**Folding six-rotor crop-spraying drone: airframe with motors and electronics**

**Who it is for**
- Contract sprayers and farmers who drive from field to field.
- We sell through dealers, who fit the tank, pump and battery and do repairs.

**Goals**
- Carry 23 kg of tank, liquid and battery.
- One person folds it without tools in five minutes.
- A dealer changes a complete arm in 20 minutes with hand tools and no soldering.

**Targets**
- Volume: 3,000 a year.
- Works cost: at most €1,400 without tank, pump and battery.
- Empty mass: at most 13.5 kg, without the same items.
- Full thrust: 117 N from each rotor.
- Flying: all propeller circles within 2.7 m.
- Folded: at most 1.2 x 1.2 m, and 0.65 m high.
- At least 200 mm free under the load fixing, for stubble.
- Stands loaded on a 20 degree slope.
- Takes 2 g landings at full load.
- Folded arms stay put on farm tracks, with shocks of 3 g.

**Must fit**
- Battery: the customer's 12-cell pack, 44.4 V. Unplugging it must make the aircraft dead.
- Load fixing: four M6 on a rectangle of 286 x 114 mm, the long side across the aircraft.
- Nozzle rods: two M3, 30 mm apart, under each rotor.
- The dealer's pump kit needs fused power, a speed signal, and inputs for flow and level.

**Environment**
- Pesticide, fertiliser, dust, and a daily wash with a hose.
- 0 to 45 °C.

**Pilot**
- Needs a forward view, and must be able to tell the aircraft's heading at dusk.

The designer's answer:

**What six rotors have to lift**

At the brief's limits the aircraft takes off at 13.5 + 23 = 36.5 kg, so each rotor hovers at 36.5 x 9.81 / 6 = 60 N. Full thrust of 117 N is nearly twice that. This is the load case for every arm.

Neighbouring rotors of a hexagon stand as far apart as each stands from the centre. I put them at 814 mm and choose 762 mm propellers, which leaves 52 mm between the circles. The whole sweeps 2 x (814 + 381) = 2,390 mm. A smaller propeller would need more power for the same lift.

Ideal hover power is 60 x √(60 / (2 x 1.225 x 0.456)) = 440 W. At a figure of merit of 0.65 that is 680 W at the shaft, or 2.3 N m at about 2,800 rpm. At full thrust it is 4.5 N m at 3,900 rpm. A bought outrunner stator and magnet ring, 100 rpm per volt, gives 2.5 N m rated and 5.5 N m peak, so it drives the propeller directly. A faster motor with a gearbox would add wear and sealing at six places. The rated torque leaves little to spare, and the figure of merit is my assumption.

Thrust passes from the bell to the shaft's head, down to a circlip, and through the lower 6901 bearing into the carrier. Case, saddle and clamp take it to the tube. The upper bearing sits 18 mm above the lower one and steadies the rotor.

**Which way the arms fold**

Arms that fold down lose. The outer arm reaches 541 mm beyond its pivot. With 74 mm of canopy above the arms, the height limit allows a pivot at 576 mm at most, so even on the tallest legs the folded tips would hang only 35 mm above the ground.

I fold sideways about vertical pivots, where thrust has no moment about the pivot. Each arm swings 112 degrees and lies in a clip on the next hinge. The rotors then stand 504 mm from the centre, and the package is about 1.09 x 1.07 m. The blades swing back along the arms.

There is a price. An arm can reach its clip only once the next arm has swung 80 degrees. The user therefore goes round twice: once to swing all six, once to push them home.

**Locking a joint made of nylon**

A latch on the side would leave the thrust's moment, 117 N x 478 mm = 56 N m, to the two lugs, 42 mm apart between their middles. That is 1.3 kN on a brass bush of 7 x 4.4 mm, or 43 MPa on the nylon behind it, which is too much for a vibrating joint. Instead each half of the hinge carries half of a threaded barrel. A sleeve screws over both, and its 7 degree cone squeezes them together. The moment now crosses a 47 mm shell as a couple of 1.2 kN or more, spread over a bore of 37.6 mm instead of two 7 mm bushes. About four turns free the thread, and the sleeve then slides on, 48 mm in all, to free the arm. An O-ring is there to keep it from walking, which a vibration test must show.

Machined aluminium hinges would be stiffer, but there are 18,000 a year and the cost target is tight. I mould them in PA6-GF30 and accept a proof test.

**Arms and body**

The outer arm is a bought carbon tube, 32 mm outside with a 1.5 mm wall. Where it leaves the hinge it bears 117 x 412 / 1,047 mm³ = 46 MPa. The same tube in aluminium would add 86 g an arm, half a kilogram in all. It is bonded and riveted into the hinge.

The inner arm is short and needs threads, so it is an octagonal 6063-T6 extrusion. At the body it bears 117 x 667 / 1,720 mm³ = 45 MPa.

Two carbon plates with machined arm clamps would make a light body, but they need many pieces and a separate housing against water. One PA6-GF30 moulding holds the arms, wiring and leg fixings, and suits the cost target at 3,000 a year. Its six sockets point six ways. Six long radial cores would make a complicated tool, so one small mould, whose cores draw along a single line, makes socket liners and the body is moulded over six of them. Four M3 screws hold each arm and draw it the way its lift does.

The ASA canopy shrinks differently from the body, so its screw holes are radial slots of 4.2 x 3.6 mm.

**Standing on stubble**

Skids 500 mm apart and 508 mm long hold the aircraft to about 27 degrees, even if its centre of mass were as high as the arms, 477 mm up. It lies lower. Four legs of 16 x 1.5 mm tube splay 20 degrees and carry brackets for the M6 fixings, which tank and battery plate share. The plate ties the left and right legs together, so they bend most at the brackets.

At 2 g each leg takes 179 N, 79 mm outside its bracket, and a quarter of the load, 113 N, hangs 28 mm inside it: 17 N m, or 76 MPa. Landing on one skid makes it 31 N m, or 139 MPa. The 4 mm battery plate, with 23 kg in its middle at 2 g, sees 451 N x 286 / 4 over a section of 304 mm³, or 106 MPa. Both are 6061-T6. The plate is laser cut, which needs no tool.

**How the rest is made**

Moulds pay for the hinges, clips, fittings and blades. Controller cases, saddles and bells are die cast, because they carry bosses, vanes or heat paths; threads and fits are machined afterwards. Pod clamps are sawn from an extrusion, shafts and carriers are turned, and flat gaskets are die cut. Three propellers have one hand and three the other, and every arm otherwise uses the same pieces, which also helps the cost.

**Power, water and wiring**

In a hover each rotor draws 15 to 17 A. The main plug is rated for 180 A, and for 380 A for seconds; all six motors at peak torque take about 340 A. Pulling it isolates everything, and there is no separate stop button. The rotor supply has no fuse, since a blown one would drop the aircraft. The pump socket has its own 5 A fuse and carries the speed, flow and level signals.

Each arm's two AWG12 leads and signal pair run inside it, with slack for the fold in the carbon tube. Rubber seals grip them at the controller and at the arm's inner end. Foam gaskets close the canopy and belly. The belly has four weep holes, and both kinds of board are to be varnished, which isn't in the model yet. A camera between two spot lamps looks forward, and lamps mark the tail and the arm tips.

**Building and mending**

Legs and power board go on the body first. Arms are built and wired complete on the bench, then slid in, screwed and plugged in. Deck, avionics and canopy follow, then the battery plate, with the propellers last. To change an arm, a dealer takes off the canopy, unplugs and lifts off the deck, pulls the arm's two plugs and undoes its four screws.

**Check against the brief**

- Payload 23 kg: the inner arm's 45 MPa is far below the 170 MPa yield of 6063-T6; fatigue at its screw holes is to be worked out, and the carbon tube's strength got from its maker. The nylon joints are to be tested.
- Thrust 117 N: to be tested on a stand, with hover torque the thin margin; above 2.5 N m the motor must grow.
- Empty mass: estimated at 12.1 kg; to be confirmed on the scales.
- Propeller circles: 2.39 m of 2.7 m, met.
- Folded size: 1.09 x 1.07 x 0.574 m of 1.2 x 1.2 x 0.65 m, met.
- Five-minute folding, alone: no tools needed; time to be tested, with two rounds and six sleeves.
- Arm change: no soldering; 20 minutes to be tested.
- Free height: 228 mm under the bolt heads for 200 mm, met.
- 20 degree slope: tips only at about 27 degrees, met; the cushions' grip on wet ground is to be tested.
- 2 g landing: legs (139 MPa) and plate (106 MPa) stay below the 240 MPa yield of 6061-T6; fatigue at the plate's slots is still to be calculated, nylon leg fittings to be tested.
- 3 g on tracks: clips to be tested.
- M6: 286 x 114 mm, met. Nozzles: two M3, 30 mm apart, met. Pump: 5 A fuse, speed, flow and level, met. Battery: 44.4 V fits; the pack's size and plug are to be asked of the customer. Unplugging cuts the whole supply: met, once the controllers' capacitors have drained.
- Washing, chemicals, 0 to 45 °C: to be tested.
- Forward view and heading lamps: fitted; visibility at dusk to be tested, also from the side, since all arm lamps are alike.
- 3,000 a year: processes chosen for it; suppliers' capacity to be confirmed.
- Cost: not costed; quotes must be added up against €1,400 before release. The moulded body and hinges, the repeated arms and the bought tubes and motor parts serve it.

The weakest place is the nylon hinge under 56 N m. It gets the first proof load, and its fatigue and creep in moist nylon must be calculated before release.

design.py (build123d, millimetres) builds the pieces and their assembly, and ends with product, the parts list, where each made piece names the folder of its shop programs. Its other words: bodies: what moves as one, the first standing still; joins: how the copies of a body hold; joints: a tree, each at 0 in the pose drawn; stops: copies that meet at the end of a range; order: each copy with the way it comes from, and how far; show: about six seconds of the product at work; carries: the load of its use; yearly: how many are made in a year; spec: the ratings, loads, sizes and flows of such a product; drives: what moves each axis; tools: tool points with their payload; balances: it walks, flies, swims or balances; harnesses: wires and cables with their ends, holds and runs, cut to length. Part 1 of 3:

FILE: design.py
"""Folding six-rotor crop-spraying drone with a moulded body. The nose points to -y; arm 1 lies along +x."""
import functools
import math

from build123d import *


# ---- Skeleton
ARM_COUNT = 6
ARM_STEP = 360 / ARM_COUNT
ROTOR_R = 814
ARM_Z = 477  # arm plane above the floor
HINGE_R = 336  # face of the hinge flange
DRAFT = 0.6
M3_CLEAR, M4_CLEAR, M6_CLEAR = 3.4, 4.3, 6.6
PILOT_29, PILOT_35 = 2.3, 2.8  # pilots of the tapping screws
INSERT_D, INSERT_L = 4, 5  # brass M3 inserts

# ---- Body, from its centre on the arm plane
BODY_R, FACE_HALF = 147, 31  # the six arm faces
NOTCH = (114, 48)
BODY_TOP, BODY_KNEE, BODY_BOTTOM, BODY_BEVEL = 22, -25, -37, 10
WALL, OUTER_WALL, RIB = 3, 3.3, 1.6
WELL_R = 58  # wiring well, from the centre to the flats
ARM_AF, ARM_FLAT, ARM_WALL = 32, 14, 1.6  # octagonal inner arm
ARM_RIB_W, ARM_RIB_T = 6.5, 3.6  # screw ribs inside it
ARM_START, ARM_END = 64, 320
ARM_PLAY, LAND_W, LEAD_IN = 0.3, 7, 0.8  # a socket touches the arm, which is extruded to +-0.15, on four parallel lands
SOCKET_HALF, LINER_AF, LINER_WAY = 21, 38.3, 28
BUNG_L, BUNG_FLANGE, BUNG_OVER = 6, 1.5, 0.3  # closes the arm's inner end
ROOT_SCREWS = [(-1, 79), (-1, 97), (1, 108), (1, 124)]  # from below (-1) and above (1), so that they draw the arm the way its lift does
GRID_RIBS, GRID_END, BEVEL_SLOTS, BEVEL_PITCH = (79, 97, 115), 133, 5, 7.2  # under each arm
ROOT_SEAT = 20.3
CROSS_RIB_Y = 82
POST_AT = (45.5, 26.3)  # four posts in the well carry the power board
BOARD_TOP, BOARD_T, BOARD_R = -33, 2, 57
DECK_R, DECK_T, DECK_SCREW = 73, 2, (8, 68)
DECK_SLOT, DECK_SLOT_Y = (52, 14), 48
BAY_Y, BAY_FLOOR = 121, -4  # cable bays behind nose and tail
CABLE_HOLE_Z, CABLE_HOLE_D = 8, 10
BELLY_Z, BELLY_T, BELLY_HOLE_D = -44, 2, 32
DRAIN_AT, DRAIN_D = (27, 47), 2.5  # four weep holes
SPRAY_R, SPRAY_ANGLE, SPRAY_D, SPRAY_WAYS, SPRAY_PIN_R = 35, 150, 16, 7, 4  # the spray kit's socket in the belly
PLUG_Y, PLUG_SCREW_X, PLUG_PITCH, PLUG_SIZE = 104, 29, 19, (38, 44, 18)  # main plug under the tail
CANOPY_SCREW_R, CANOPY_POST_Z = 138, 28.5
CANOPY_SLOT = (4.2, 3.6)  # radial, since canopy and body shrink differently; the width is ISO 273 coarse for M3
CANOPY_WALL = 2.2
GASKET_T, GASKET_W, GASKET_GAP = 3, 3.5, 2  # closed-cell foam, squeezed by a third
CANOPY_RIM, BELLY_RIM = BODY_TOP + GASKET_GAP, BODY_BOTTOM - GASKET_GAP
PANEL_W, PANEL_LOW, PANEL_HIGH, PANEL_DEEP, PLINTH_DEEP, PANEL_WALL = 90, -28, 21, 27, 12, 2
PANEL_SCREW = (24, -16)
LENS_Z, LENS_PITCH, LENS_D, SPOT_D = 7, 29, 12, 15
# Canopy tiers: crown (y, z), radius of the dome, height at which the half outline holds, half outline
CANOPY_TIERS = [
    ((0, 47), 710, None, None),
    ((15, 62), 290, 40, [(100, -45), (110, 28), (96, 46), (58, 150)]),
    ((-14, 70), 250, 40, [(76, -150), (111, -23), (40, 42)]),
    ((6, 74), 305, 40, None),
]
SPINE_HALF = 48
STEP_SLOPE, STEP_BLEND = 42, 6

# ---- Hinge, from the flange face on the arm's axis
TUBE_D, TUBE_WALL = 32, 1.5
SOCKET_AF, SOCKET_START, FLANGE_T, FLANGE_HALF, FLANGE_SIDE = 42, -61, 10, 23.4, -23
HINGE_SCREWS, HINGE_SEAT = (-51, -29), 22
PIVOT, PIVOT_D = (-7, 19.5), 5.1
LUG_EDGE, LUG_GAP, EAR_R = PIVOT[1] + 7, 19, 5.5
BUSH_D, BUSH_HEAD_D, BUSH_FLANGE = 7, 9.5, 0.8
KNUCKLE_R, KNUCKLE_L, TUBE_STOP, TUBE_PLAY = 18.6, 66, 3, 0.1
RIVETS, RIVET_D, RIVET_HEAD_D, RIVET_HEAD_T, RIVET_SEAT = (20, 38), 3.2, 5.6, 1.2, 18.3  # flush, under the half shell
SHELL_L, SHELL_R, SHELL_TIP_R, WEDGE = 47, 20.5, 19.6, 7
RAMP, KNUCKLE_RAMP, SHELL_RAMP, MOUTH_RAMP = 30, 1.3, 0.4, 1.6  # lead-ins that lift a hanging sleeve
THREAD_D, THREAD_BORE, THREAD_PITCH, THREAD_FLANK, THREAD_END = 44, 42, 4, 30, 20
THREAD_PLAY, NUT_END, RELIEF_END, RELIEF_D = 0.2, 17, 23, 44.6
BRAKE_Z, BRAKE_BORE, BRAKE_CORD, BRAKE_GROOVE_D, BRAKE_GROOVE_W = 58, 37, 1.5, 39.6, 2  # an O-ring, squeezed by a fifth, keeps the sleeve from walking
CABLE_WAY_D = 24
SLEEVE_START, SLEEVE_END, SLEEVE_D, SLEEVE_RIBS, SLEEVE_TURNS = 4, 63, 49.2, 28, 12
FOLD = 112
CLIP_PIVOT, CLIP_CATCH = (-5, -35), 1.6
CLIP_W, CLIP_CHEEK, MOUNT_HALF, MOUNT_SCREW_Z, MOUNT_T = 15, 16.5, 12.7, 19.4, 3
COLLAR_D, COLLAR_L, COLLAR_RIBS = 45, 12, 40

# ---- Pod, from the rotor's axis on the arm's axis
TUBE_END = 42
CASE_IN, CASE_OUT, CASE_HALF, CASE_CORNER = -77, 34, 24, 5
SADDLE_Z, SADDLE_TOP, CASE_Z, CASE_TOP, CASE_WALL, CASE_ROOF = 17, 19.5, 20.7, 37, 2, 3
CASE_EDGE, CASE_BOSS_R, STOP_D = 5.5, 3.8, 5.5
CASE_SCREWS = [(x, s * (CASE_HALF - CASE_EDGE)) for x in (CASE_IN + CASE_EDGE, CASE_OUT - CASE_EDGE) for s in (-1, 1)]
CLAMP_IN, CLAMP_OUT, CLAMP_GAP, CLAMP_EAR = -33, 25, 0.6, 5.6
CLAMP_SCREWS = [(x, y) for x in (-24, 17) for y in (-20.5, 20.5)]
FOOT_Z, FOOT_T, FOOT_HALF, NOZZLE_SCREWS = -27, 3.5, 15, (-19, 11)
RISER_X, RISER_D = -3, 20  # the arm cable rises here
PEG_X, PEG_D = 17, 5  # the saddle's peg enters the tube and sets the rotor's axis upright
ESC_Z, ESC_T, ESC_HALF = 29.9, 1.6, 20.5
ESC_SCREWS = [(CASE_IN + 7.5, 0), (-18, 0), (CASE_OUT - 7.5, 0)]  # the first two press the board on the thermal pad
PHASE_X, PHASE_PITCH, PHASE_SLOT = -29, 12.5, (34, 9)
PHASE_OVER, RISER_OVER, SEAL_FLANGE = 0.4, 0.65, 1.2  # the lead seals' oversize a side, and their flanges
FET_X, FET_PAD, PEDESTAL = -49, (26, 38, 1), 1.7  # the copper behind the transistors squeezes the pad by a fifth
MOTOR_D, MOTOR_SCREW_R, CARRIER_D, CARRIER_FOOT, STATOR_BORE = 89, 17.5, 42, 44, 30
STATOR_D, STATOR_H, STATOR_SLOTS, MAGNETS = 81, 18, 36, 40
WINDING_Z = CARRIER_FOOT - 2.5
SHAFT_D, BEARING_D, BEARING_W, BEARINGS_Z = 12, 24, 6, (42, 60)  # 6901
CARRIER_TOP = BEARINGS_Z[1] + BEARING_W
YOKE_Z, YOKE_TOP, YOKE_D, YOKE_BORE, BELL_Z = 42, 64, 86.6, 84, 58
YOKE_SHRINK = 0.09  # the bell goes on at 150 C, and is still tight at 120 C
VENT_Z, VENT_H, VENT_ANGLE = 66.7, 3, 19  # the fan's outlets round the bell
DOWEL_R, DOWEL_ANGLE, DOWEL_D, DOWEL_L = 18, 22.5, 2, 10  # clocks the stator, so that its leads stand over their seal
BELL_TOP, SHAFT_HEAD_D, SHAFT_HEAD_T, SPIGOT_D = 77, 14, 1.5, 8
HUB_T, HUB_HALF, HUB_SCREW, SPACER_HALF, SPACER_CORNER = 3, 12, 7, 12, 2
PIN_R, PIN_D, SHIM_T, ROOT_T, ROOT_HALF = 25, 6, 1, 9, 12
ROOT_BOSS_R, ROOT_BLEND = 7.7, 1.65
EYE_D, EYE_BORE, GATE_FLAT = 11.5, PIN_D, 0.7  # the bush in the blade's root, and the flat behind it
DISC_D, DISC_BORE, DISC_T, DISC_FREE, DISC_H = 18, 6.2, 0.5, 1.1, 0.75  # 220 N, which gives a blade 0.3 N m of friction
SPACER_H = ROOT_T + 2 * SHIM_T + DISC_H
COVER_Z = BELL_TOP + HUB_T + SPACER_H
BLADE_Z = BELL_TOP + HUB_T + SHIM_T + ROOT_T / 2
LAMP_D, CAP_START, CAP_END = 20, 35, 55
# Blade sections: span from the pin, chord, pitch angle, thickness, leading edge ahead of the pin line, drop
BLADE_ROWS = [(-13, 23.6, 0, 5.9, 11.8, 0), (0, 23.6, 0, 5.9, 11.8, 0), (13, 23.6, 0, 5.9, 11.8, 0), (28, 24.5, 5, 5.9, 11.8, 0),
              (48, 31, 16, 5.8, 13, 0), (78, 47, 21, 5, 17, 0),
              (112, 57, 20, 4.4, 19.5, 0), (150, 52, 17, 4.1, 19, 0), (200, 45, 14, 3.7, 17.5, 0.3), (255, 38, 11.5, 3.1, 15, 0.8),
              (305, 30, 9.5, 2.5, 11.5, 1.5), (338, 23, 8.5, 1.9, 8, 2.1), (350, 18, 8, 1.6, 5.5, 2.4), (356, 11, 8, 1.3, 2, 2.5)]
BLADE_BLEND = (13, 65)  # over this span the full root section flows into the aerofoil

# ---- Landing gear, from the floor under the centre
LEG_D, LEG_WALL, LEG_Y, SPLAY = 16, 1.5, 57, 20
SKID_X, SKID_HALF = 250, 254
CUSHION_D, CUSHION_L = 34, 168
SKID_Z = CUSHION_D / 2
FITTING_D, FITTING_T, EAR_X, EAR_HALF, EAR_D, NUT_T = 21.6, 4, 12.6, 7, 9, 2.4
LEG_SOCKET_L, LEG_SOCKET_SCREWS, SOCKET_SLIT, LEG_STOP = 52, (28, 46), 18, 8
LEG_SCREWS = [(x, s * y) for x, y in ((-19, 9), (7, 16)) for s in (-1, 1)]  # from the leg's top
BRACKET_L, BRACKET_SCREWS, BRACKET_SLIT = 32, (11, 26), -10
LEG_PIN_D, LEG_PIN_L, LEG_PIN_Z = 3, 22, 18.5  # a cross pin places each socket and bracket on its leg
TEE_HALF, TEE_L, TEE_GAP, TEE_STOP, TEE_EAR_Y, TEE_EAR, TEE_BOSS = 20, 44, 0.3, 10.5, 37, 5, 11.5
PLATE_Z, PLATE_T, PLATE_X, PLATE_Y, PLATE_BOLT_X = 235, 4, 152, 96, 143
STRAP_X, STRAP_W, STRAP_T, STRAP_RISE, MIDDLE_SLOT = 118, 35, 1.5, 56, 26

# ---- Electrics
VOLTS, HOVER_AMPS, PHASE_AMPS, PEAK_AMPS, AUX_AMPS, PUMP_AMPS = 44.4, 15, 26, 58, 0.2, 3
MAIN_PITCH, MAIN_HOLE, OUTLET_R, SIGNAL_R, AUX_X = 14, 5.2, 28, 50.5, 8  # on the power board
MAIN_PADS = {"VBAT": (-MAIN_PITCH / 2, 0), "GND": (MAIN_PITCH / 2, 0)}
SUPPLY_X, THROTTLE_X, LAMP_X = RISER_X, RISER_X - 6, RISER_X + 6  # on the controller board
SUPPLY_PITCH, WIRE_HOLE = 7, 2.8
SUPPLY_PADS = {"VBAT": (SUPPLY_X, SUPPLY_PITCH / 2), "GND": (SUPPLY_X, -SUPPLY_PITCH / 2)}
PHASE_PADS = {phase: (PHASE_X, k * PHASE_PITCH) for k, phase in enumerate("UVW", -1)}
CAN_X, CAN_Y, CAN_D, CAN_L, CAN_PITCH = -2, 15.4, 10, 16.5, 5
CANS = [((CAN_X + 1.5 * end, side * CAN_Y), 90 - 90 * end) for end in (-1, 1) for side in (-1, 1)]  # the middle of the leads, and the way the can lies
MAIN_GRIP, WIRE_GRIP, PAIR_GRIP, CAMERA_GRIP = 6.7, 4.2, 1.7, 2.4  # holes in rubber for AWG6, for AWG12, and for two and four AWG26
THROTTLE_PINS = ["GND", "PWM5", "PWM4", "PWM3", "PWM2", "PWM1", "PWM6", "GND"]
SPRAY_PINS = ["PUMP_PWM", "FLOW", "LEVEL", "+5V", "GND", "GND"]
BUNG_POWER_Z, BUNG_SIGNAL_Z = 3, -5
BUNG_HOLES = [((2, BUNG_POWER_Z), WIRE_GRIP), ((-2, BUNG_POWER_Z), WIRE_GRIP), ((0, BUNG_SIGNAL_Z), PAIR_GRIP)]


def sin(angle):
    return math.sin(math.radians(angle))


def cos(angle):
    return math.cos(math.radians(angle))


def tan(angle):
    return math.tan(math.radians(angle))


def turn(point, angle):
    x, y = point
    return x * cos(angle) - y * sin(angle), x * sin(angle) + y * cos(angle)


def leg_x(z):
    return SKID_X - (z - SKID_Z) * tan(SPLAY)


LEG_TOP_Z = ARM_Z + BODY_KNEE
LEG_TOP_X = leg_x(LEG_TOP_Z)
LEG_L = (LEG_TOP_Z - SKID_Z) / cos(SPLAY) - LEG_STOP - TEE_STOP
LEG_HOLES = (LEG_PIN_Z - LEG_STOP, (LEG_TOP_Z - PLATE_Z) / cos(SPLAY) - LEG_PIN_Z - LEG_STOP)
SPRAY_AT, DOWEL_AT = turn((SPRAY_R, 0), SPRAY_ANGLE), turn((DOWEL_R, 0), DOWEL_ANGLE)
SPRAY_POLES = [turn((SPRAY_PIN_R, 0), SPRAY_ANGLE + 360 / SPRAY_WAYS * (k - 2.5)) for k in range(SPRAY_WAYS)]
NOSE_X, NOSE_Y = turn((BODY_R, FACE_HALF), ARM_STEP)
# A folded tube crosses the next hinge at this angle; the clip reaches it square on.
CLIP_ANGLE = FOLD - ARM_STEP - 90
CLIP_REACH = (turn((HINGE_R + PIVOT[0], PIVOT[1]), 90 - FOLD)[0] + PIVOT[1]
              - turn((HINGE_R + CLIP_PIVOT[0], CLIP_PIVOT[1]), -CLIP_ANGLE)[0])


# ---- Outlines, as anticlockwise corner lists
def rect(x0, x1, y0, y1):
    return [(x0, y0), (x1, y0), (x1, y1), (x0, y1)]


def both_sides(half):
    """Completes the half at x > 0, listed with y rising."""
    return half + [(-x, y) for x, y in reversed(half)]


def four_sides(quarter):
    return both_sides([(x, -y) for x, y in reversed(quarter)] + quarter)


def quadrants(x, y):
    return [(x, y), (-x, y), (-x, -y), (x, -y)]


def twelve_sides(flat_r):
    return [turn((flat_r / cos(15), 0), 15 + 30 * k) for k in range(12)]


def inset(outline, by):
    corners = []
    for before, here, after in zip(outline[-1:] + outline, outline, outline[1:] + outline[:1]):
        a, b = (Vector(*here) - Vector(*before)).normalized(), (Vector(*after) - Vector(*here)).normalized()
        shift = (a + b) * (by / (1 + a.dot(b)))
        corners.append((here[0] - shift.Y, here[1] + shift.X))
    return corners


def trimmed(outline, *limits):
    """What is left of an outline; each limit (direction, distance) keeps what lies at least that far along that direction."""
    for angle, least in limits:
        kept = []
        for p, q in zip(outline, outline[1:] + outline[:1]):
            a, b = turn(p, -angle)[0] - least, turn(q, -angle)[0] - least
            if a >= 0:
                kept.append(p)
            if a * b < 0:
                kept.append(tuple(u + (v - u) * a / (a - b) for u, v in zip(p, q)))
        outline = kept
    return outline


def between_ribs(start, ribs, end):
    return list(zip([start, *(r + RIB / 2 for r in ribs)], [*(r - RIB / 2 for r in ribs), end]))


BODY_OUTLINE = four_sides([(BODY_R, FACE_HALF), NOTCH, turn((BODY_R, -FACE_HALF), ARM_STEP), (NOSE_X, NOSE_Y)])
ARM_OUTLINE = four_sides([(ARM_AF / 2, ARM_FLAT / 2), (ARM_FLAT / 2, ARM_AF / 2)])
ARM_INNER, ARM_CREST, ARM_CORNER = ARM_AF / 2 - ARM_WALL, ARM_AF / 2 - ARM_RIB_T, ARM_FLAT / 2 - ARM_WALL * tan(22.5)
ARM_HOLLOW = [turn(p, 90 * k) for k in range(4)
              for p in ((ARM_INNER, -ARM_CORNER), (ARM_CREST, -ARM_RIB_W / 2), (ARM_CREST, ARM_RIB_W / 2), (ARM_INNER, ARM_CORNER))]
BELLY_GASKET_OUTLINE = twelve_sides(WELL_R + 0.3 + GASKET_W)
CASE_OUTLINE = rect(CASE_IN, CASE_OUT, -CASE_HALF, CASE_HALF)


# ---- Features
def prism(outline, z0, z1, draft=0.0, corner=0.0, on=Plane.XY):
    """An outline at z0, extruded to z1 and narrowing by the draft."""
    with BuildPart() as feature:
        with BuildSketch() as sketch:
            Polygon(*outline, align=None)
            if corner:
                fillet(sketch.vertices(), corner)
        extrude(amount=abs(z1 - z0), taper=draft)
    solid = feature.solid() if z1 > z0 else feature.solid().mirror(Plane.XY)
    return solid.moved(on.location * Pos(0, 0, z0))


def post(at, d, z0, z1, draft=0.0, on=Plane.XY):
    """A round boss or pin of diameter d at z0, narrowing by the draft to z1."""
    base, length = Plane((*at, z0), x_dir=(1, 0, 0), z_dir=(0, 0, z1 - z0)), abs(z1 - z0)
    solid = Solid.make_cone(d / 2, d / 2 - length * tan(draft), length, base) if draft else Solid.make_cylinder(d / 2, length, base)
    return solid.moved(on.location)


def turned(profile, on=Plane.XY):
    """A (radius, height) profile revolved about the plane's normal."""
    with BuildPart() as feature:
        with BuildSketch(Plane.XZ):
            Polygon(*profile, align=None)
        revolve(axis=Axis.Z)
    return feature.solid().moved(on.location)


def join(*features):
    add(list(features))


def cut(*features):
    add(list(features), mode=Mode.SUBTRACT)


def ring(outside, bore, z0, z1):
    with BuildPart() as piece:
        with BuildSketch(Plane.XY.offset(z0)):
            Circle(outside / 2)
            Circle(bore / 2, mode=Mode.SUBTRACT)
        extrude(amount=z1 - z0)
    return piece.part


def socket_skin(flats):
    """An octagon whose sides lean in from the parting."""
    half = inset(ARM_OUTLINE, (ARM_AF - flats) / 2)[:4]
    return both_sides([*half[:2], (flats / 2 + 0.3, 0), *half[2:]])


def arm_socket(mouth, floor):
    """The room for an inner arm along x: drafted, with four parallel lands and a lead-in."""
    land, wide = (ARM_AF + ARM_PLAY) / 2, ARM_PLAY / 2 + 0.1 + (mouth - floor) * tan(DRAFT)
    with BuildPart() as room:
        join(prism(inset(ARM_OUTLINE, -wide), mouth, floor, DRAFT, on=Plane.YZ))
        strip = [(floor - 1, land), (mouth - 4, land), (mouth - 1, land + 1.5), (floor - 1, land + 1.5)]
        cut(*[prism(strip, -LAND_W / 2, LAND_W / 2).rotate(Axis.X, 90 * k) for k in range(4)])
        join(prism(inset(ARM_OUTLINE, -wide - LEAD_IN - 0.5), mouth, mouth - 2, 45, on=Plane.YZ))
    return room.solid()


# ---- Body and what it carries
OPEN_SIDE = {1: BODY_TOP + 1, -1: BODY_BOTTOM - 1}


def in_quadrants(cell):
    flipped = [(x, -y) for x, y in reversed(cell)]
    return [cell, flipped, *([turn(p, 180) for p in c] for c in (cell, flipped))]


def body_wall():
    return prism(BODY_OUTLINE, BODY_TOP, BODY_KNEE, DRAFT)


def body_well():
    return prism(twelve_sides(WELL_R + 0.6), BODY_BOTTOM - 1, BODY_TOP + 1, DRAFT)


def liner_form():
    """The outside of the liner along +x, flush with the body's wall and with the well."""
    with BuildPart() as form:
        join(prism(socket_skin(LINER_AF), BODY_R + 1, WELL_R - 1, DRAFT, on=Plane.YZ))
        add(body_wall(), mode=Mode.INTERSECT)
        cut(body_well())
    return form.solid()


def liner_room():
    """The arm's socket, whose floor squeezes the bung's flange, and the way for the plugs into the well."""
    floor = ARM_START - BUNG_FLANGE + BUNG_OVER
    return [arm_socket(BODY_R + 0.3, floor), prism(inset(ARM_OUTLINE, (ARM_AF - LINER_WAY) / 2), floor + 1, WELL_R - 1, 2, on=Plane.YZ)]


def make_socket_liner():
    with BuildPart() as liner:
        join(liner_form())
        cut(*liner_room(), *[post((x, 0), M3_CLEAR, 0, side * ROOT_SEAT) for side, x in ROOT_SCREWS])
    return liner.part


def corridor_pockets():
    """The grid of ribs over and under the socket along +x, and the row of slots in the bevel below its mouth."""
    half, first = SOCKET_HALF - 2, -BEVEL_PITCH * BEVEL_SLOTS / 2
    under, over = ([rect(*row, *lane) for row in between_ribs(WELL_R + WALL + 1, GRID_RIBS, end) for lane in between_ribs(-half, [-8, 8], half)]
                   for end in (GRID_END, BODY_R - GASKET_W))
    slots = [rect(GRID_END + RIB, BODY_R - OUTER_WALL, first + BEVEL_PITCH * k + RIB / 2, first + BEVEL_PITCH * (k + 1) - RIB / 2) for k in range(BEVEL_SLOTS)]
    with BuildPart() as pockets:
        join(*[prism(cell, OPEN_SIDE[-1], -12, DRAFT) for cell in under + slots], *[prism(cell, OPEN_SIDE[1], 12, DRAFT) for cell in over])
        cut(prism(inset(ARM_OUTLINE, ARM_AF / 2 - SOCKET_HALF), WELL_R, BODY_R, on=Plane.YZ),
            *[post((x, 0), 10.4, 0, OPEN_SIDE[side], DRAFT) for side, x in ROOT_SCREWS])
    return pockets.solids()


def wall_holes(side, outside=NOSE_Y):
    """The cable hole in the nose (1) or tail (-1) wall, and the pilots of the camera panel's screws."""
    pilots = [post((s * PANEL_SCREW[0], PANEL_SCREW[1]), PILOT_29, outside, NOSE_Y - 11.5, on=Plane.XZ) for s in (-1, 1) if side > 0]
    return [post((0, CABLE_HOLE_Z), CABLE_HOLE_D, side * outside, side * (NOSE_Y - 5), on=Plane.XZ), *pilots]


def make_body():
    inside = inset(BODY_OUTLINE, OUTER_WALL)
    quarter = trimmed(inside, (90, SOCKET_HALF), (0, 1))
    side = trimmed(quarter, (ARM_STEP - 90, SOCKET_HALF), (30, WELL_R + WALL))
    screw_x = sorted({LEG_TOP_X + x for x, _ in LEG_SCREWS})
    side_rows = between_ribs(0, [NOTCH[1] - 3.5, LEG_Y + LEG_SCREWS[-1][1]], BODY_R)
    side_cells = [trimmed(side, (0, x0), (180, -x1), (90, y0), (270, -y1))
                  for (y0, y1), ribs in zip(side_rows, (screw_x, screw_x[:1], [])) for x0, x1 in between_ribs(0, ribs, BODY_R)]
    end = trimmed(inside, (90, WELL_R + WALL), (30, SOCKET_HALF), (150, SOCKET_HALF))
    end_rows = between_ribs(0, (CROSS_RIB_Y, PLUG_Y), BAY_Y - 2.5)
    end_cells = [trimmed(end, (90, y0), (270, -y1), (0, x0), (180, -x1))
                 for (y0, y1), ribs, far in zip(end_rows, ([0], [0], [-PLUG_SCREW_X, 0, PLUG_SCREW_X]), (20, 34, 43))
                 for x0, x1 in between_ribs(-far, ribs, far)]
    bay = trimmed(end, (90, BAY_Y))
    bay_cells = [trimmed(bay, (0, x0), (180, -x1)) for x0, x1 in between_ribs(-BODY_R, [PANEL_SCREW[0] * k / 2 for k in range(-3, 4)], BODY_R)]
    seat = trimmed(rect(0, BODY_R + 5, SOCKET_HALF, BODY_R), (ARM_STEP - 90, SOCKET_HALF), (30, WELL_R + WALL))
    knee = inset(BODY_OUTLINE, (BODY_TOP - BODY_KNEE) * tan(DRAFT))
    leg_screws = [p for x, y in LEG_SCREWS for p in quadrants(LEG_TOP_X + x, LEG_Y + y)]
    plug_screws = [(s * PLUG_SCREW_X, PLUG_Y) for s in (-1, 1)]
    with BuildPart() as body:
        join(body_wall())
        with BuildSketch(Plane.XY.offset(BODY_KNEE)):
            Polygon(*inset(knee, 0.02), align=None)
        with BuildSketch(Plane.XY.offset(BODY_BOTTOM)):
            Polygon(*inset(knee, BODY_BEVEL), align=None)
        loft(ruled=True)
        cut(body_well(), *[prism(cell, BODY_BOTTOM - 1, BODY_KNEE, 3) for cell in in_quadrants(seat)])
        # Six arm sockets, each with two screws from above and two from below
        with PolarLocations(0, ARM_COUNT):
            cut(liner_form(), *[post((x, 0), M3_CLEAR, 0, side * ROOT_SEAT) for side, x in ROOT_SCREWS],
                *[post((x, 0), 6.8, OPEN_SIDE[side], side * ROOT_SEAT, DRAFT) for side, x in ROOT_SCREWS])
        # Grid ribs
        pockets = corridor_pockets()
        ends = [*[prism(cell, BODY_BOTTOM - 1, BODY_TOP - WALL, DRAFT) for cell in end_cells], prism(bay, BODY_TOP + 1, BAY_FLOOR, DRAFT),
                *[prism(cell, BODY_BOTTOM - 1, BAY_FLOOR - WALL, DRAFT) for cell in bay_cells]]
        cut(*[p.rotate(Axis.Z, ARM_STEP * k) for p in pockets for k in range(ARM_COUNT)], *ends, *[p.rotate(Axis.Z, 180) for p in ends],
            *[prism(c, BODY_TOP + 1, BODY_KNEE + WALL, DRAFT) for cell in side_cells for c in in_quadrants(cell)])
        # Bosses, then their holes
        canopy_screws = [turn((CANOPY_SCREW_R, 0), ARM_STEP * k) for k in range(ARM_COUNT)]
        join(*[post(p, 8, BODY_KNEE + 1, -9, DRAFT) for p in leg_screws],
             *[post(p, 8.6, BODY_TOP, BOARD_TOP, DRAFT) for p in quadrants(*POST_AT)],
             *[post(p, 8.2, BODY_TOP, BODY_TOP - 10, DRAFT) for p in quadrants(*DECK_SCREW)],
             *[prism(web, BODY_TOP, BOARD_TOP, DRAFT) for web in in_quadrants([turn(p, 30) for p in rect(WELL_R - 4, WELL_R + 2, -2.4, 2.4)])],
             *[post(p, 8.6, BODY_TOP - 1, BODY_BOTTOM, DRAFT) for p in plug_screws],
             *[post(p, 8.6, SOCKET_HALF - 1, CANOPY_POST_Z, DRAFT) for p in canopy_screws],
             *[prism(rect(s * PANEL_SCREW[0] - 3, s * PANEL_SCREW[0] + 3, 2 - NOSE_Y, 14 - NOSE_Y), BAY_FLOOR - 1, PANEL_SCREW[1] - 4, DRAFT) for s in (-1, 1)])
        cut(*[post(p, PILOT_35, BODY_KNEE, -11) for p in leg_screws],
            *[post(p, INSERT_D, BODY_TOP, BODY_TOP - 8) for p in quadrants(*DECK_SCREW)],
            *[post(p, 5.4, BODY_TOP, BOARD_TOP + 11.5, DRAFT) for p in quadrants(*POST_AT) + plug_screws],
            *[post(p, PILOT_29, BOARD_TOP, BOARD_TOP + 10) for p in quadrants(*POST_AT)],
            *[post(p, PILOT_29, BODY_BOTTOM, BODY_BOTTOM + 11.5) for p in plug_screws],
            *[post(p, INSERT_D, CANOPY_POST_Z, CANOPY_POST_Z - 8) for p in canopy_screws],
            *wall_holes(1), *wall_holes(-1))
    return body.part


def canopy_form(drop, outline, floor):
    """The canopy's solid form with its domes lowered by drop: a low roof, two shoulders and the spine."""
    low, high = BODY_TOP - 8, 80
    with BuildPart() as form:
        for k, ((y, z), radius, level, half) in enumerate(CANOPY_TIERS):
            dome = Solid.make_sphere(radius, Plane((0, y, z - drop - radius), x_dir=(0, 0, -1), z_dir=(1, 0, 0)))
            if half:
                bounds = prism(inset(both_sides(half), (low - level + drop * 1.3) * tan(STEP_SLOPE)), low, z, STEP_SLOPE)
            elif level:
                # The spine's flanks are cones about a cross axis, so that its edges arch with the dome.
                flank = [(radius - 45, SPINE_HALF + 41), (radius + 5, SPINE_HALF - 9)]
                bounds = turned([(r - drop * 1.3, s * x) for s in (-1, 1) for r, x in flank[::-s]],
                                Plane((0, y, z - radius), x_dir=(0, 0, -1), z_dir=(1, 0, 0)))
            else:
                bounds = prism(rect(-160, 160, -160, 160), low, high)
            tier = (dome & bounds).solid()
            if level:
                roof = tier.faces().filter_by(GeomType.SPHERE).edges()
                tier = tier.fillet(STEP_BLEND - drop, [edge for edge in roof if edge.center().Z > low + 1])
            join(tier)
        add(prism(outline, floor, high, 4), mode=Mode.INTERSECT)
    return form.part


def make_canopy():
    with BuildPart() as canopy:
        add(canopy_form(0, BODY_OUTLINE, CANOPY_RIM))
        cups = [post(turn((CANOPY_SCREW_R, 0), ARM_STEP * k), 12, CANOPY_POST_Z + 14, CANOPY_POST_Z, 4) for k in range(ARM_COUNT)]
        cut(canopy_form(CANOPY_WALL, inset(BODY_OUTLINE, CANOPY_WALL), CANOPY_RIM - 1).cut(*cups))
        with PolarLocations(CANOPY_SCREW_R, ARM_COUNT):
            cut(post((0, 0), 8.6, CANOPY_POST_Z + 14, CANOPY_POST_Z + 2, 4))
        with BuildSketch(Plane.XY.offset(CANOPY_POST_Z)):
            with PolarLocations(CANOPY_SCREW_R, ARM_COUNT):
                SlotOverall(*CANOPY_SLOT)
        extrude(amount=CANOPY_WALL, mode=Mode.SUBTRACT)
    return canopy.part


def foam_gasket(outline):
    with BuildPart() as gasket:
        with BuildSketch():
            Polygon(*outline, align=None)
            Polygon(*inset(outline, GASKET_W), align=None, mode=Mode.SUBTRACT)
        extrude(amount=GASKET_T)
    return gasket.part


def make_canopy_gasket():
    return foam_gasket(BODY_OUTLINE)


def make_belly_gasket():
    return foam_gasket(BELLY_GASKET_OUTLINE)


def make_deck():
    with BuildPart() as deck:
        with BuildSketch():
            Polygon(*twelve_sides(DECK_R), align=None)
            with Locations((0, DECK_SLOT_Y), (0, -DECK_SLOT_Y)):
                SlotOverall(*DECK_SLOT, mode=Mode.SUBTRACT)
            with Locations(*quadrants(*DECK_SCREW)):
                Circle(M3_CLEAR / 2, mode=Mode.SUBTRACT)
        extrude(amount=DECK_T)
    return deck.part


def make_power_board():
    with BuildPart() as board:
        with BuildSketch():
            Polygon(*twelve_sides(BOARD_R), align=None)
            with Locations(*quadrants(*POST_AT)):
                Circle(1.6, mode=Mode.SUBTRACT)
            with Locations(*MAIN_PADS.values()):
                Circle(MAIN_HOLE / 2, mode=Mode.SUBTRACT)
        extrude(amount=BOARD_T)
    return board.part


def make_belly_cover():
    under_board = BOARD_TOP - BOARD_T
    with BuildPart() as cover:
        join(prism(twelve_sides(WELL_R + WALL), BELLY_RIM, BELLY_Z, 5))
        cut(prism(twelve_sides(WELL_R + WALL - BELLY_T), BELLY_RIM, BELLY_Z + BELLY_T, 5))
        with Locations(*quadrants(*POST_AT)):
            join(post((0, 0), 10.6, BELLY_Z + 1, under_board, 2))
            cut(post((0, 0), 7, BELLY_Z, under_board - 2.5, 2), post((0, 0), 3.2, BELLY_Z, under_board))
        cut(post((0, 0), BELLY_HOLE_D, BELLY_Z, BELLY_RIM), post(SPRAY_AT, SPRAY_D + 0.4, BELLY_Z, BELLY_RIM),
            *[post(p, DRAIN_D, BELLY_Z, BELLY_RIM) for p in quadrants(*DRAIN_AT)])
    return cover.part


def make_plug_bracket():
    """A saddle that sits in the main plug's waist; z = 0 is the body's underside."""
    half, deep = PLUG_SIZE[0] / 2 - 0.9, PLUG_SIZE[2] - 1
    section = both_sides([(half + 2.2, -deep - 2.5), (half + 2.8, -WALL), (PLUG_SCREW_X + 5, -WALL), (PLUG_SCREW_X + 5.1, 0), (half + 0.3, 0), (half, -deep)])
    with BuildPart() as bracket:
        join(prism(section, -6, 6, on=Plane.XZ))
        add(prism(rect(-40, 40, -5, 5), 0, -25, DRAFT), mode=Mode.INTERSECT)
        cut(*[post((s * PLUG_SCREW_X, 0), 3.2, 0, -WALL) for s in (-1, 1)])
    return bracket.part


PLINTH = rect(-PANEL_W / 2, PANEL_W / 2, PANEL_LOW, PANEL_HIGH)
LAMP_BAR = rect(1 - PANEL_W / 2, PANEL_W / 2 - 1, 2 * LENS_Z - PANEL_HIGH + 1, PANEL_HIGH - 1)


def panel_room():
    return [prism(inset(PLINTH, PANEL_WALL), 0, PLINTH_DEEP - PANEL_WALL, 2, 5), prism(inset(LAMP_BAR, PANEL_WALL), 0, PANEL_DEEP - PANEL_WALL, 4, 8)]


def panel_bosses():
    return [post((s * PANEL_SCREW[0], PANEL_SCREW[1]), 11, PLINTH_DEEP - 1, 0, 1) for s in (-1, 1)]


def make_camera_panel():
    """z points forward from the nose wall, y up."""
    with BuildPart() as panel:
        join(prism(PLINTH, 0, PLINTH_DEEP, 2, 7), prism(LAMP_BAR, 0, PANEL_DEEP, 4, 10))
        fillet(panel.edges().group_by(Axis.Z)[-1], 2.5)
        cut(*panel_room())
        join(*panel_bosses())
        with Locations(*[(s * PANEL_SCREW[0], PANEL_SCREW[1]) for s in (-1, 1)]):
            cut(post((0, 0), 7, PLINTH_DEEP, WALL, 1), post((0, 0), 3.2, 0, WALL))
        cut(*[post((k * LENS_PITCH, LENS_Z), SPOT_D if k else LENS_D, PLINTH_DEEP, PANEL_DEEP) for k in (-1, 0, 1)])
    return panel.part


# ---- Arms and hinges
def make_inner_arm():
    """x is the radius from the body's centre."""
    with BuildPart() as arm:
        with BuildSketch(Plane.YZ.offset(ARM_START)):
            Polygon(*ARM_OUTLINE, align=None)
            Polygon(*ARM_HOLLOW, align=None, mode=Mode.SUBTRACT)
        extrude(amount=ARM_END - ARM_START)
        cut(*[post((x, 0), 3, 0, side * ARM_AF) for side, x in ROOT_SCREWS],
            *[post((HINGE_R + x, 0), 3, -ARM_AF, ARM_AF, on=plane) for x in HINGE_SCREWS for plane in (Plane.XY, Plane.XZ)])
    return arm.part


def make_arm_bung():
    """Grips the arm's leads, and keeps water that enters at the hinge or along the arm out of the well; z = 0 is the arm's end."""
    with BuildPart() as bung:
        join(prism(ARM_OUTLINE, 0, -BUNG_FLANGE), prism(inset(ARM_HOLLOW, -BUNG_OVER), 0, BUNG_L - 1.5),
             prism(inset(ARM_HOLLOW, -BUNG_OVER), BUNG_L - 1.5, BUNG_L, RAMP))
        cut(post((0, 0), 19, BUNG_L, 1.5, 10), *[post(at, d, -BUNG_FLANGE, BUNG_L) for at, d in BUNG_HOLES])
    return bung.part


def make_root_collar():
    with BuildPart() as collar:
        Cylinder(COLLAR_D / 2, COLLAR_L, align=(Align.CENTER, Align.CENTER, Align.MIN))
        chamfer(collar.edges().sort_by(Axis.Z)[-1], 1.5)
        with PolarLocations(COLLAR_D / 2, COLLAR_RIBS, start_angle=180 / COLLAR_RIBS):
            cut(prism(rect(-0.9, 1, -0.8, 0.8), 1.5, COLLAR_L))
        cut(prism(inset(ARM_OUTLINE, 0.15), 0, COLLAR_L))  # stretched over the arm
    return collar.part


def groove_width(depth):
    """Of the lock's thread, so far under its pitch line."""
    return (THREAD_PITCH + THREAD_PLAY) / 2 - 2 * depth * tan(THREAD_FLANK)


PITCH_R = (THREAD_D + THREAD_BORE) / 4
GROOVE_DEEP = (THREAD_D - THREAD_BORE) / 4 + THREAD_PLAY


def thread_groove(way, start, angle):
    """A stretch of the groove cut outward (1) or inward (-1); start is its angle along the helix from z = 0."""
    with BuildPart() as groove:
        with BuildSketch(Plane.XZ):
            Polygon(*[(PITCH_R + way * depth, way * s * groove_width(depth) / 2) for s in (-1, 1) for depth in (s * GROOVE_DEEP, -s * GROOVE_DEEP)], align=None)
        sweep(path=Edge.make_helix(THREAD_PITCH, THREAD_PITCH * angle / 360, PITCH_R), is_frenet=True)
    return groove.solid().rotate(Axis.Z, start).moved(Pos(0, 0, THREAD_PITCH * (start / 360 + (way > 0) / 2)))


def on_wedge(r):
    return r, SHELL_L - (r - SHELL_TIP_R) / tan(WEDGE)


@functools.cache
def threaded_half(side, start):
    """Half of the lock's barrel on the +y or -y side: a coarse trapezoid thread, then the cone that the sleeve wedges."""
    crest, ramp = THREAD_D / 2, KNUCKLE_RAMP if side > 0 else SHELL_RAMP
    with BuildPart() as barrel:
        join(turned([(0, start), (crest, start), (crest, THREAD_END), (SHELL_R, THREAD_END + 1.2), on_wedge(SHELL_R),
                     on_wedge(SHELL_TIP_R + ramp * tan(WEDGE) / (tan(RAMP) - tan(WEDGE))), (SHELL_TIP_R - ramp, SHELL_L), (0, SHELL_L)]).rotate(Axis.Z, -90 * side))
        add(prism(rect(-30, 30, *sorted((side * 0.2, side * 30))), -5, SHELL_L + 1), mode=Mode.INTERSECT)
        cut(*[thread_groove(-1, 360 * k + 80 - 90 * side, 200) for k in range(5 if side < 0 else 6)])
    return barrel.solid().moved(Plane((0, 0, 0), x_dir=(0, 0, -1), z_dir=(1, 0, 0)).location)


def hinge_socket():
    floor = ARM_END - HINGE_R
    return [arm_socket(0.5 - SOCKET_START, -floor).rotate(Axis.Z, 180), post((0, 0), CABLE_WAY_D + 6.5, floor - 1, 0, 8, Plane.YZ),
            prism(trimmed(inset(ARM_OUTLINE, 0.6), (180, -8)), floor - 1, 1 - FLANGE_T, 1, on=Plane.YZ)]


def hinge_fork():
    """The room between the two lugs: beside the socket, and for the knuckle's ear."""
    return [prism(rect(-25, -FLANGE_T - 2, -LUG_GAP - 0.3, LUG_GAP + 0.3), -LUG_EDGE - 1, -4, DRAFT, on=Plane.XZ),
            prism(rect(PIVOT[0] - EAR_R - 0.5, 0, PIVOT[1] - 9, LUG_EDGE + 1), -LUG_GAP, LUG_GAP)]


def shell_bore():
    """The knuckle beds in the bottom of the half shell; the lips stand 0.2 clear until the sleeve's cone closes them."""
    return post((0.17, 0), 2 * (KNUCKLE_R + 0.2), 0, SHELL_L, on=Plane.YZ)


def make_hinge_root():
    edge, (beside, notch) = LUG_EDGE, hinge_fork()
    lug = [(0, FLANGE_SIDE), (0, edge - 4), (-1.2, edge - 1.2), (-4, edge), (-21, edge), (-24, edge - 3), (-21, 7), (-FLANGE_T, 1), (-FLANGE_T, FLANGE_SIDE)]
    fan = [[turn((r, 0), a) for r, a in ((6.8, a0 + 7), (far, a0 + 3.5), (far, a1 - 3.5), (6.8, a1 - 7))]
           for a0, a1, far in ((158, 192, 14), (192, 226, 14), (226, 260, 14.5))]
    with BuildPart() as root:
        join(*[prism(lug, 0, s * FLANGE_HALF, DRAFT) for s in (-1, 1)])
        cut(beside)
        join(prism(socket_skin(SOCKET_AF), SOCKET_START, -FLANGE_T + 1, corner=12, on=Plane.YZ), threaded_half(-1, -1))
        cut(shell_bore(), notch)
        for k in range(4):
            face = Plane.XY.rotated((90 * k, 0, 0))
            join(*[post((x, 0), 8.2, 18, HINGE_SEAT, 5, face) for x in HINGE_SCREWS])
            cut(*[post((x, 0), M3_CLEAR, 0, HINGE_SEAT, on=face) for x in HINGE_SCREWS])
        # Round pads, which the user drills for a hose or an antenna lead
        join(*[post((sum(HINGE_SCREWS) / 2, 0), 12, s * 18, s * (HINGE_SEAT + 0.3), 5) for s in (-1, 1)])
        cut(*hinge_socket())
        for s in (-1, 1):
            with Locations(PIVOT):
                cut(post((0, 0), BUSH_D, s * LUG_GAP, s * FLANGE_HALF), *[prism(cell, s * (FLANGE_HALF + 0.1), s * (LUG_GAP + 2.5), 1) for cell in fan])
            cut(*[prism(rect(-7.3, -2.7, *span), s * (FLANGE_HALF + 0.1), s * 16.5, 1) for span in between_ribs(-8, [0], 8)],
                prism(trimmed(inset(fan[-1], 0.3), (270, 10.5)), s * FLANGE_HALF, s * (LUG_GAP + 0.4), 1).moved(Pos(PIVOT)),
                post((CLIP_PIVOT[0], s * MOUNT_SCREW_Z), PILOT_29, -FLANGE_SIDE, -FLANGE_SIDE - 11.5, on=Plane.XZ),
                *[prism(rect(-7.3, -2.7, *sorted((s * z0, s * z1))), -FLANGE_SIDE + 0.1, y, 1, on=Plane.XZ) for z0, z1, y in ((1, 7.5, 16), (9.5, 15.5, 12))])
    return root.part


RIVET_SEATS = [Pos(x, -RIVET_SEAT, 0) * Rot(90, 0, 0) for x in RIVETS]


def make_hinge_knuckle(machined=True):
    x, y = PIVOT
    land = (TUBE_D + TUBE_PLAY) / 2
    with BuildPart() as knuckle:
        join(turned([(0, 0), (KNUCKLE_R, 0), (KNUCKLE_R, KNUCKLE_L - KNUCKLE_RAMP / tan(RAMP)), (KNUCKLE_R - KNUCKLE_RAMP, KNUCKLE_L), (0, KNUCKLE_L)], Plane.YZ),
             threaded_half(1, 0))
        with BuildSketch() as ear:
            with Locations(PIVOT):
                Circle(EAR_R)
            Polygon((x, y - EAR_R), (0, y - 7), (2, y - 7), (2, y + 1), (x + 2, y + 5.1), align=None)
        mirror(extrude(ear.sketch, amount=LUG_GAP - 0.3, taper=DRAFT), about=Plane.XY)
        cut(post((0, 0), TUBE_D + 1.3, KNUCKLE_L, TUBE_STOP, 0.52, Plane.YZ), post((0, 0), CABLE_WAY_D + 0.4, TUBE_STOP, 0, 3, Plane.YZ),
            *[post(PIVOT, PIVOT_D - 0.3, s * LUG_GAP, 0, DRAFT) for s in (-1, 1)],
            *[prism(rect(-2.8, -0.2, y - 4.4, y + 0.6), s * LUG_GAP, s, DRAFT) for s in (-1, 1)])
        # Eight parallel lands centre the tube in its epoxy
        strip = [(TUBE_STOP - 1, land), (KNUCKLE_L - 3, land), (KNUCKLE_L - 1, land + 0.8), (TUBE_STOP - 1, land + 0.8)]
        join(*[prism(strip, -0.75, 0.75).rotate(Axis.X, 45 * k + 22.5) for k in range(8)])
        if machined:
            cut(post(PIVOT, PIVOT_D, -LUG_GAP, LUG_GAP))
            with Locations(*RIVET_SEATS):
                cut(post((0, 0), RIVET_D + 0.1, 0, -5), post((0, 0), RIVET_HEAD_D + 2, 1, -RIVET_HEAD_T, 45))
    return knuckle.part


SLEEVE_BORE = [(THREAD_BORE / 2 + MOUTH_RAMP, SLEEVE_START), (THREAD_BORE / 2, SLEEVE_START + MOUTH_RAMP / tan(RAMP)), (THREAD_BORE / 2, NUT_END),
               (RELIEF_D / 2, NUT_END + 2.3), (RELIEF_D / 2, RELIEF_END), (SHELL_R, RELIEF_END + 3)]


def make_lock_sleeve(machined=True):
    """z runs outward along the arm."""
    outside, bore, lip, shoulder = SLEEVE_D / 2, THREAD_BORE / 2, KNUCKLE_R + 0.2, 48
    with BuildPart() as sleeve:
        join(turned([(bore - 0.05, SLEEVE_START), (outside, SLEEVE_START), (outside - 0.6, shoulder), (21.9, shoulder + 6), (21.7, SLEEVE_END - 1),
                     (20.8, SLEEVE_END), (lip, SLEEVE_END), (lip + 0.2, SHELL_L + 4), on_wedge(SHELL_TIP_R - 0.3), on_wedge(SHELL_R + 0.1)]))
        if machined:
            # The thread is turned, with a relief
            cut(turned([(0, SLEEVE_START), *SLEEVE_BORE, (0, SLEEVE_BORE[-1][1])]),
                post((0, 0), BRAKE_GROOVE_D, BRAKE_Z - BRAKE_GROOVE_W / 2, BRAKE_Z + BRAKE_GROOVE_W / 2))
            for k in range(5):
                cut(thread_groove(1, 360 * k - 90, 360))
        with PolarLocations(outside, SLEEVE_RIBS):
            join(prism(rect(-1.2, 0.7, -1.6, 1.6), SLEEVE_START, shoulder - 3, DRAFT))
    return sleeve.part


def make_pivot_bush():
    """z = 0 is the lug's outer face. The seat is knurled, to hold in nylon."""
    r, length = BUSH_D / 2 + 0.04, FLANGE_HALF - LUG_GAP
    with BuildPart() as bush:
        join(turned([(PIVOT_D / 2, -length), (r - 0.3, -length), (r, 0.6 - length), (r, 0), (BUSH_HEAD_D / 2, 0), (BUSH_HEAD_D / 2, BUSH_FLANGE),
                     (PIVOT_D / 2, BUSH_FLANGE)]))
    return bush.part


def make_clip_mount():
    """From the clip's pivot; the back fits the drafted side of the flange."""
    back, half = FLANGE_SIDE - CLIP_PIVOT[1], FLANGE_T / 2 - 0.3
    with BuildPart() as mount:
        join(prism(rect(-half, half, -FLANGE_HALF, FLANGE_HALF), -back - 1, MOUNT_T - back, 2, 2, Plane.XZ))
        with BuildSketch():
            Circle(half - 0.3)
            Polygon((0.3 - half, 0), (half - 0.3, 0), (half - 0.15, back - 2), (0.15 - half, back - 2), align=None)
        extrude(amount=MOUNT_HALF, both=True)
        cut(*[prism(rect(-20, 20, back, 30), 0, s * 30, DRAFT) for s in (-1, 1)], post((0, 0), M4_CLEAR, -MOUNT_HALF, MOUNT_HALF),
            prism(rect(-2.2, 2.2, 2.5 - MOUNT_HALF, MOUNT_HALF - 2.5), -back - 1, -4.5, 1, on=Plane.XZ),
            *[post((0, s * MOUNT_SCREW_Z), 3.2, -back - 1, 0, on=Plane.XZ) for s in (-1, 1)])
    return mount.part

def make_arm_clip():
    """The pivot lies along y through the origin, the jaws open toward +x."""
    grip, jaw, side = TUBE_D / 2 + 0.1, 3.2, CLIP_W / 2
    lip = [(3, 15.9), (5.2, 15.3), (7.3, TUBE_D / 2 - CLIP_CATCH), (16, 18), (15, 20.5), (7.5, 17.8), (3, 18.9)]
    stem = [(x, s * y) for s in (-1, 1) for x, y in [(-4.5, CLIP_CHEEK), (7, CLIP_CHEEK), (18, 11), (CLIP_REACH - 10, 11)][::-s]]
    cells = [trimmed(inset(stem, 2.3), (0, x0), (180, -x1), (angle, RIB / 2)) for x0, x1 in between_ribs(8.5, (16, 23), CLIP_REACH) for angle in (90, 270)]
    with BuildPart() as clip:
        join(prism(stem, 0, side, DRAFT))
        cut(prism(rect(-6, 6, -MOUNT_HALF, MOUNT_HALF), 0, side), *[prism(cell, side, 1.2, 1) for cell in cells])
        with Locations((CLIP_REACH, 0)):
            join(post((0, 0), 2 * (grip + jaw), 0, side, DRAFT))
            cut(post((0, 0), 2 * grip, side, 0, DRAFT), prism(rect(3.5, 30, -30, 30), 0, side))
            join(*[prism([(x, s * y) for x, y in lip[::s]], 0, side, DRAFT) for s in (-1, 1)])  # catch and lead-in
        mirror(about=Plane.XY)
        cut(post((0, 0), M4_CLEAR, -20, 20, on=Plane.XZ))
    return clip.part


def make_carbon_tube():
    """The holes for the rivets and for the peg are drilled in one jig."""
    with BuildPart() as tube:
        with BuildSketch(Plane.YZ.offset(HINGE_R + TUBE_STOP - ROTOR_R)):
            Circle(TUBE_D / 2)
            Circle(TUBE_D / 2 - TUBE_WALL, mode=Mode.SUBTRACT)
        extrude(amount=ROTOR_R + TUBE_END - HINGE_R - TUBE_STOP)
        cut(post((RISER_X, 0), RISER_D, 0, TUBE_D), post((PEG_X, 0), PEG_D, 0, TUBE_D),
            *[post((HINGE_R + x - ROTOR_R, 0), RIVET_D + 0.1, 0, TUBE_D, on=Plane.XZ) for x in RIVETS])
    return tube.part


# ---- Rotor pods
MOTOR_SCREWS = [turn((MOTOR_SCREW_R, 0), 45 + 90 * k) for k in range(4)]
ROOF_Z = CASE_TOP - CASE_ROOF
CASE_THREAD, ESC_THREAD, CLAMP_THREAD = 9, 5.2, 9
PIN_L = SPACER_H + 2 * HUB_T  # the screw is tightened on the pin's end, so its torque leaves the blade's friction alone


def make_controller_case(machined=True):
    bosses = [rect(*[edge for v in p for edge in sorted((v - math.copysign(CASE_BOSS_R, v), v + math.copysign(2 * CASE_EDGE, v)))]) for p in CASE_SCREWS]
    with BuildPart() as case:
        join(prism(CASE_OUTLINE, CASE_Z, CASE_TOP, 1.5, CASE_CORNER))
        fillet(case.edges().group_by(Axis.Z)[-1], 1.5)
        cut(prism(inset(CASE_OUTLINE, CASE_WALL), CASE_Z, ROOF_Z, 2.8).cut(*[prism(boss, ROOF_Z + 0.5, CASE_Z, 2, CASE_BOSS_R) for boss in bosses]))
        # The screws clamp on four stops, which leave the gasket squeezed by a fifth
        join(*[post(p, STOP_D, CASE_Z, SADDLE_TOP, 5) for p in CASE_SCREWS])
        join(*[post(p, 7, ROOF_Z + 0.5, ESC_Z + ESC_T, 4) for p in ESC_SCREWS],
             prism(rect(FET_X - FET_PAD[0] / 2 - 1, FET_X + FET_PAD[0] / 2 + 1, 1.5 - CASE_HALF, CASE_HALF - 1.5), ROOF_Z, ROOF_Z - PEDESTAL, 10),
             post((0, 0), BEARING_D - 0.2, CASE_TOP, CASE_TOP + 1.2, 8))  # pilot for the motor
        # Two low pads close the outer board screws' holes; the motor's foot closes the middle one
        join(*[post(p, 8, CASE_TOP, CASE_TOP + 2, 15) for p in ESC_SCREWS[::2]])
        with BuildSketch(Plane.XY.offset(ROOF_Z)):
            with Locations((PHASE_X, 0)):
                SlotOverall(*PHASE_SLOT, rotation=90)
        extrude(amount=CASE_ROOF, taper=2, mode=Mode.SUBTRACT)
        if machined:
            cut(*[post(p, M3_CLEAR, ROOF_Z, CASE_TOP) for p in MOTOR_SCREWS], *[post(p, 3, SADDLE_TOP, SADDLE_TOP + CASE_THREAD) for p in CASE_SCREWS],
                *[post(p, 3, ESC_Z, ESC_Z + ESC_T + ESC_THREAD) for p in ESC_SCREWS[::2]], post(ESC_SCREWS[1], 3, ESC_Z, CASE_TOP))
    return case.part


CASE_GASKET_T, CASE_GASKET_HOLE = 1.5, STOP_D + 0.3
CASE_GASKET_WINDOW = [(x + (CASE_IN + CASE_OUT) / 2, y) for x, y in four_sides(
    [((CASE_OUT - CASE_IN) / 2 - 3, CASE_HALF - 16.5), ((CASE_OUT - CASE_IN) / 2 - 16.5, CASE_HALF - 3)])]


def make_case_gasket():
    with BuildPart() as gasket:
        join(prism(inset(CASE_OUTLINE, -0.5), 0, CASE_GASKET_T, corner=CASE_CORNER))
        cut(prism(CASE_GASKET_WINDOW, 0, CASE_GASKET_T), *[post(p, CASE_GASKET_HOLE, 0, CASE_GASKET_T) for p in CASE_SCREWS])
    return gasket.part


def make_phase_seal():
    """Closes the slot in the case's roof round the three motor leads."""
    with BuildPart() as seal:
        for grow, height in ((PHASE_OVER, -CASE_ROOF), (SEAL_FLANGE, SEAL_FLANGE)):
            with BuildSketch(Plane.XY.offset(CASE_TOP)):
                with Locations((PHASE_X, 0)):
                    SlotOverall(*[size + 2 * grow for size in PHASE_SLOT], rotation=90)
            extrude(amount=height)
        cut(*[post(at, WIRE_GRIP, ROOF_Z, CASE_TOP + SEAL_FLANGE) for at in PHASE_PADS.values()])
    return seal.part


def make_riser_seal():
    """Closes the saddle round the arm cable and the lamp's lead; its skirt lines the edge of the tube's hole."""
    r, top, skirt, hem = RISER_D / 2 + RISER_OVER, SADDLE_TOP + SEAL_FLANGE, RISER_D / 2 - 0.2, TUBE_D / 2 - TUBE_WALL - 1
    with BuildPart() as seal:
        with Locations((RISER_X, 0)):
            join(turned([(0, SADDLE_Z), (skirt - 1.8, SADDLE_Z), (skirt - 1.2, hem), (skirt - 0.2, hem), (skirt, SADDLE_Z - 0.8),
                         (r + 0.2, SADDLE_Z - 0.2), (r, SADDLE_Z), (r, SADDLE_TOP),
                         (r + SEAL_FLANGE, SADDLE_TOP), (r + SEAL_FLANGE, top), (0, top)]))
        cut(*[post(at, WIRE_GRIP, 0, top) for at in SUPPLY_PADS.values()], *[post((x, 0), PAIR_GRIP, 0, top) for x in (THROTTLE_X, LAMP_X)])
    return seal.part


def make_pod_saddle(machined=True):
    with BuildPart() as saddle:
        join(prism(CASE_OUTLINE, SADDLE_TOP, SADDLE_Z, 3, CASE_CORNER), prism(rect(CLAMP_IN, CLAMP_OUT, -19, 19), SADDLE_Z, CLAMP_GAP, 1.5, 2),
             *[post(p, 6.8, SADDLE_Z + 0.5, CLAMP_GAP, 1.2) for p in CLAMP_SCREWS])
        cut(post((0, 0), TUBE_D, CLAMP_IN - 1, CLAMP_OUT + 1, on=Plane.YZ),
            *[prism(rect(x0, x1, -15.5, 15.5), 0, SADDLE_Z, 2.5, 2) for x0, x1 in ((CLAMP_IN + 3, -18.5), (-15.5, 9.5), (12.5, CLAMP_OUT - 3))],
            post((RISER_X, 0), RISER_D + 0.4, SADDLE_Z - 0.5, SADDLE_TOP, 4),
            *[prism(rect(-15, 8, *sorted((s * 17.7, s * 22))), 0, 11, 1.5, 1) for s in (-1, 1)])  # a recess in each side
        join(post((PEG_X, 0), PEG_D, SADDLE_Z, TUBE_D / 2 - TUBE_WALL, 1), post((PEG_X, 0), PEG_D - 0.2, TUBE_D / 2 - TUBE_WALL, TUBE_D / 2 - TUBE_WALL - 1, RAMP))
        if machined:
            cut(*[post(p, M3_CLEAR, SADDLE_Z, SADDLE_TOP) for p in CASE_SCREWS], *[post(p, 3, CLAMP_GAP, CLAMP_GAP + CLAMP_THREAD) for p in CLAMP_SCREWS])
    return saddle.part


def make_pod_clamp():
    """An extruded half ring with two ears and the foot for a nozzle rod."""
    with BuildPart() as clamp:
        with BuildSketch(Plane.YZ.offset(CLAMP_IN)) as section:
            Polygon(*both_sides([(FOOT_HALF, FOOT_Z), (FOOT_HALF, FOOT_Z + FOOT_T), (8, FOOT_Z + FOOT_T), (8, -16.8), (13.5, -12.8), (17.2, -7.2),
                                 (17.2, -CLAMP_EAR), (CASE_HALF + 0.5, -CLAMP_EAR), (CASE_HALF + 0.5, -CLAMP_GAP)]), align=None)
            Polygon(*rect(-5.5, 5.5, FOOT_Z + FOOT_T, -18.5), align=None, mode=Mode.SUBTRACT)
            Circle(TUBE_D / 2, mode=Mode.SUBTRACT)
            fillet(section.vertices(), 0.4)
        extrude(amount=CLAMP_OUT - CLAMP_IN)
        cut(*[post(p, M3_CLEAR, 0, -CLAMP_EAR) for p in CLAMP_SCREWS], *[post((x, 0), 3, FOOT_Z, FOOT_Z + FOOT_T) for x in NOZZLE_SCREWS])
    return clamp.part


ESC_OUTLINE = [(x + (CASE_IN + CASE_OUT) / 2, y) for x, y in four_sides(
    [((CASE_OUT - CASE_IN) / 2 - 3.2, 10.5), ((CASE_OUT - CASE_IN) / 2 - 13.2, ESC_HALF)])]


def make_controller_board():
    with BuildPart() as board:
        with BuildSketch():
            Polygon(*ESC_OUTLINE, align=None)
            with Locations(*ESC_SCREWS):
                Circle(1.6, mode=Mode.SUBTRACT)
            with Locations(*SUPPLY_PADS.values(), *PHASE_PADS.values()):
                Circle(WIRE_HOLE / 2, mode=Mode.SUBTRACT)
        extrude(amount=ESC_T)
    return board.part


def make_lamp_cap():
    """z runs outward along the arm."""
    r = TUBE_D / 2
    with BuildPart() as cap:
        join(turned([(r + 0.13, CAP_START), (r + 2.4, CAP_START), (r + 2.2, TUBE_END + 2), (r + 0.5, CAP_END - 3), (r - 2, CAP_END), (LAMP_D / 2, CAP_END),
                     (LAMP_D / 2, CAP_END - 2), (r - 3, CAP_END - 2), (r - 1.5, CAP_END - 4), (r - 1, TUBE_END), (r + 0.05, TUBE_END)]))
        with PolarLocations(r, 6, start_angle=30):
            join(prism(rect(0.6, 3.8, -1.2, 1.2), CAP_START, CAP_END - 4, 1))
        # The tab under the lamp has an eye for the spray kit's hose
        with Locations((r + 8.5, 0)):
            join(prism(four_sides([(8, 4.5), (5.5, 7)]), CAP_START, TUBE_END + 3, 1))
            cut(post((0.5, 0), 9.5, TUBE_END + 3, CAP_START, 1))
    return cap.part


SEAT_R = (BEARING_D - 0.022) / 2  # N7, which stays tight to 95 C; C3 bearings, fitted with retaining compound
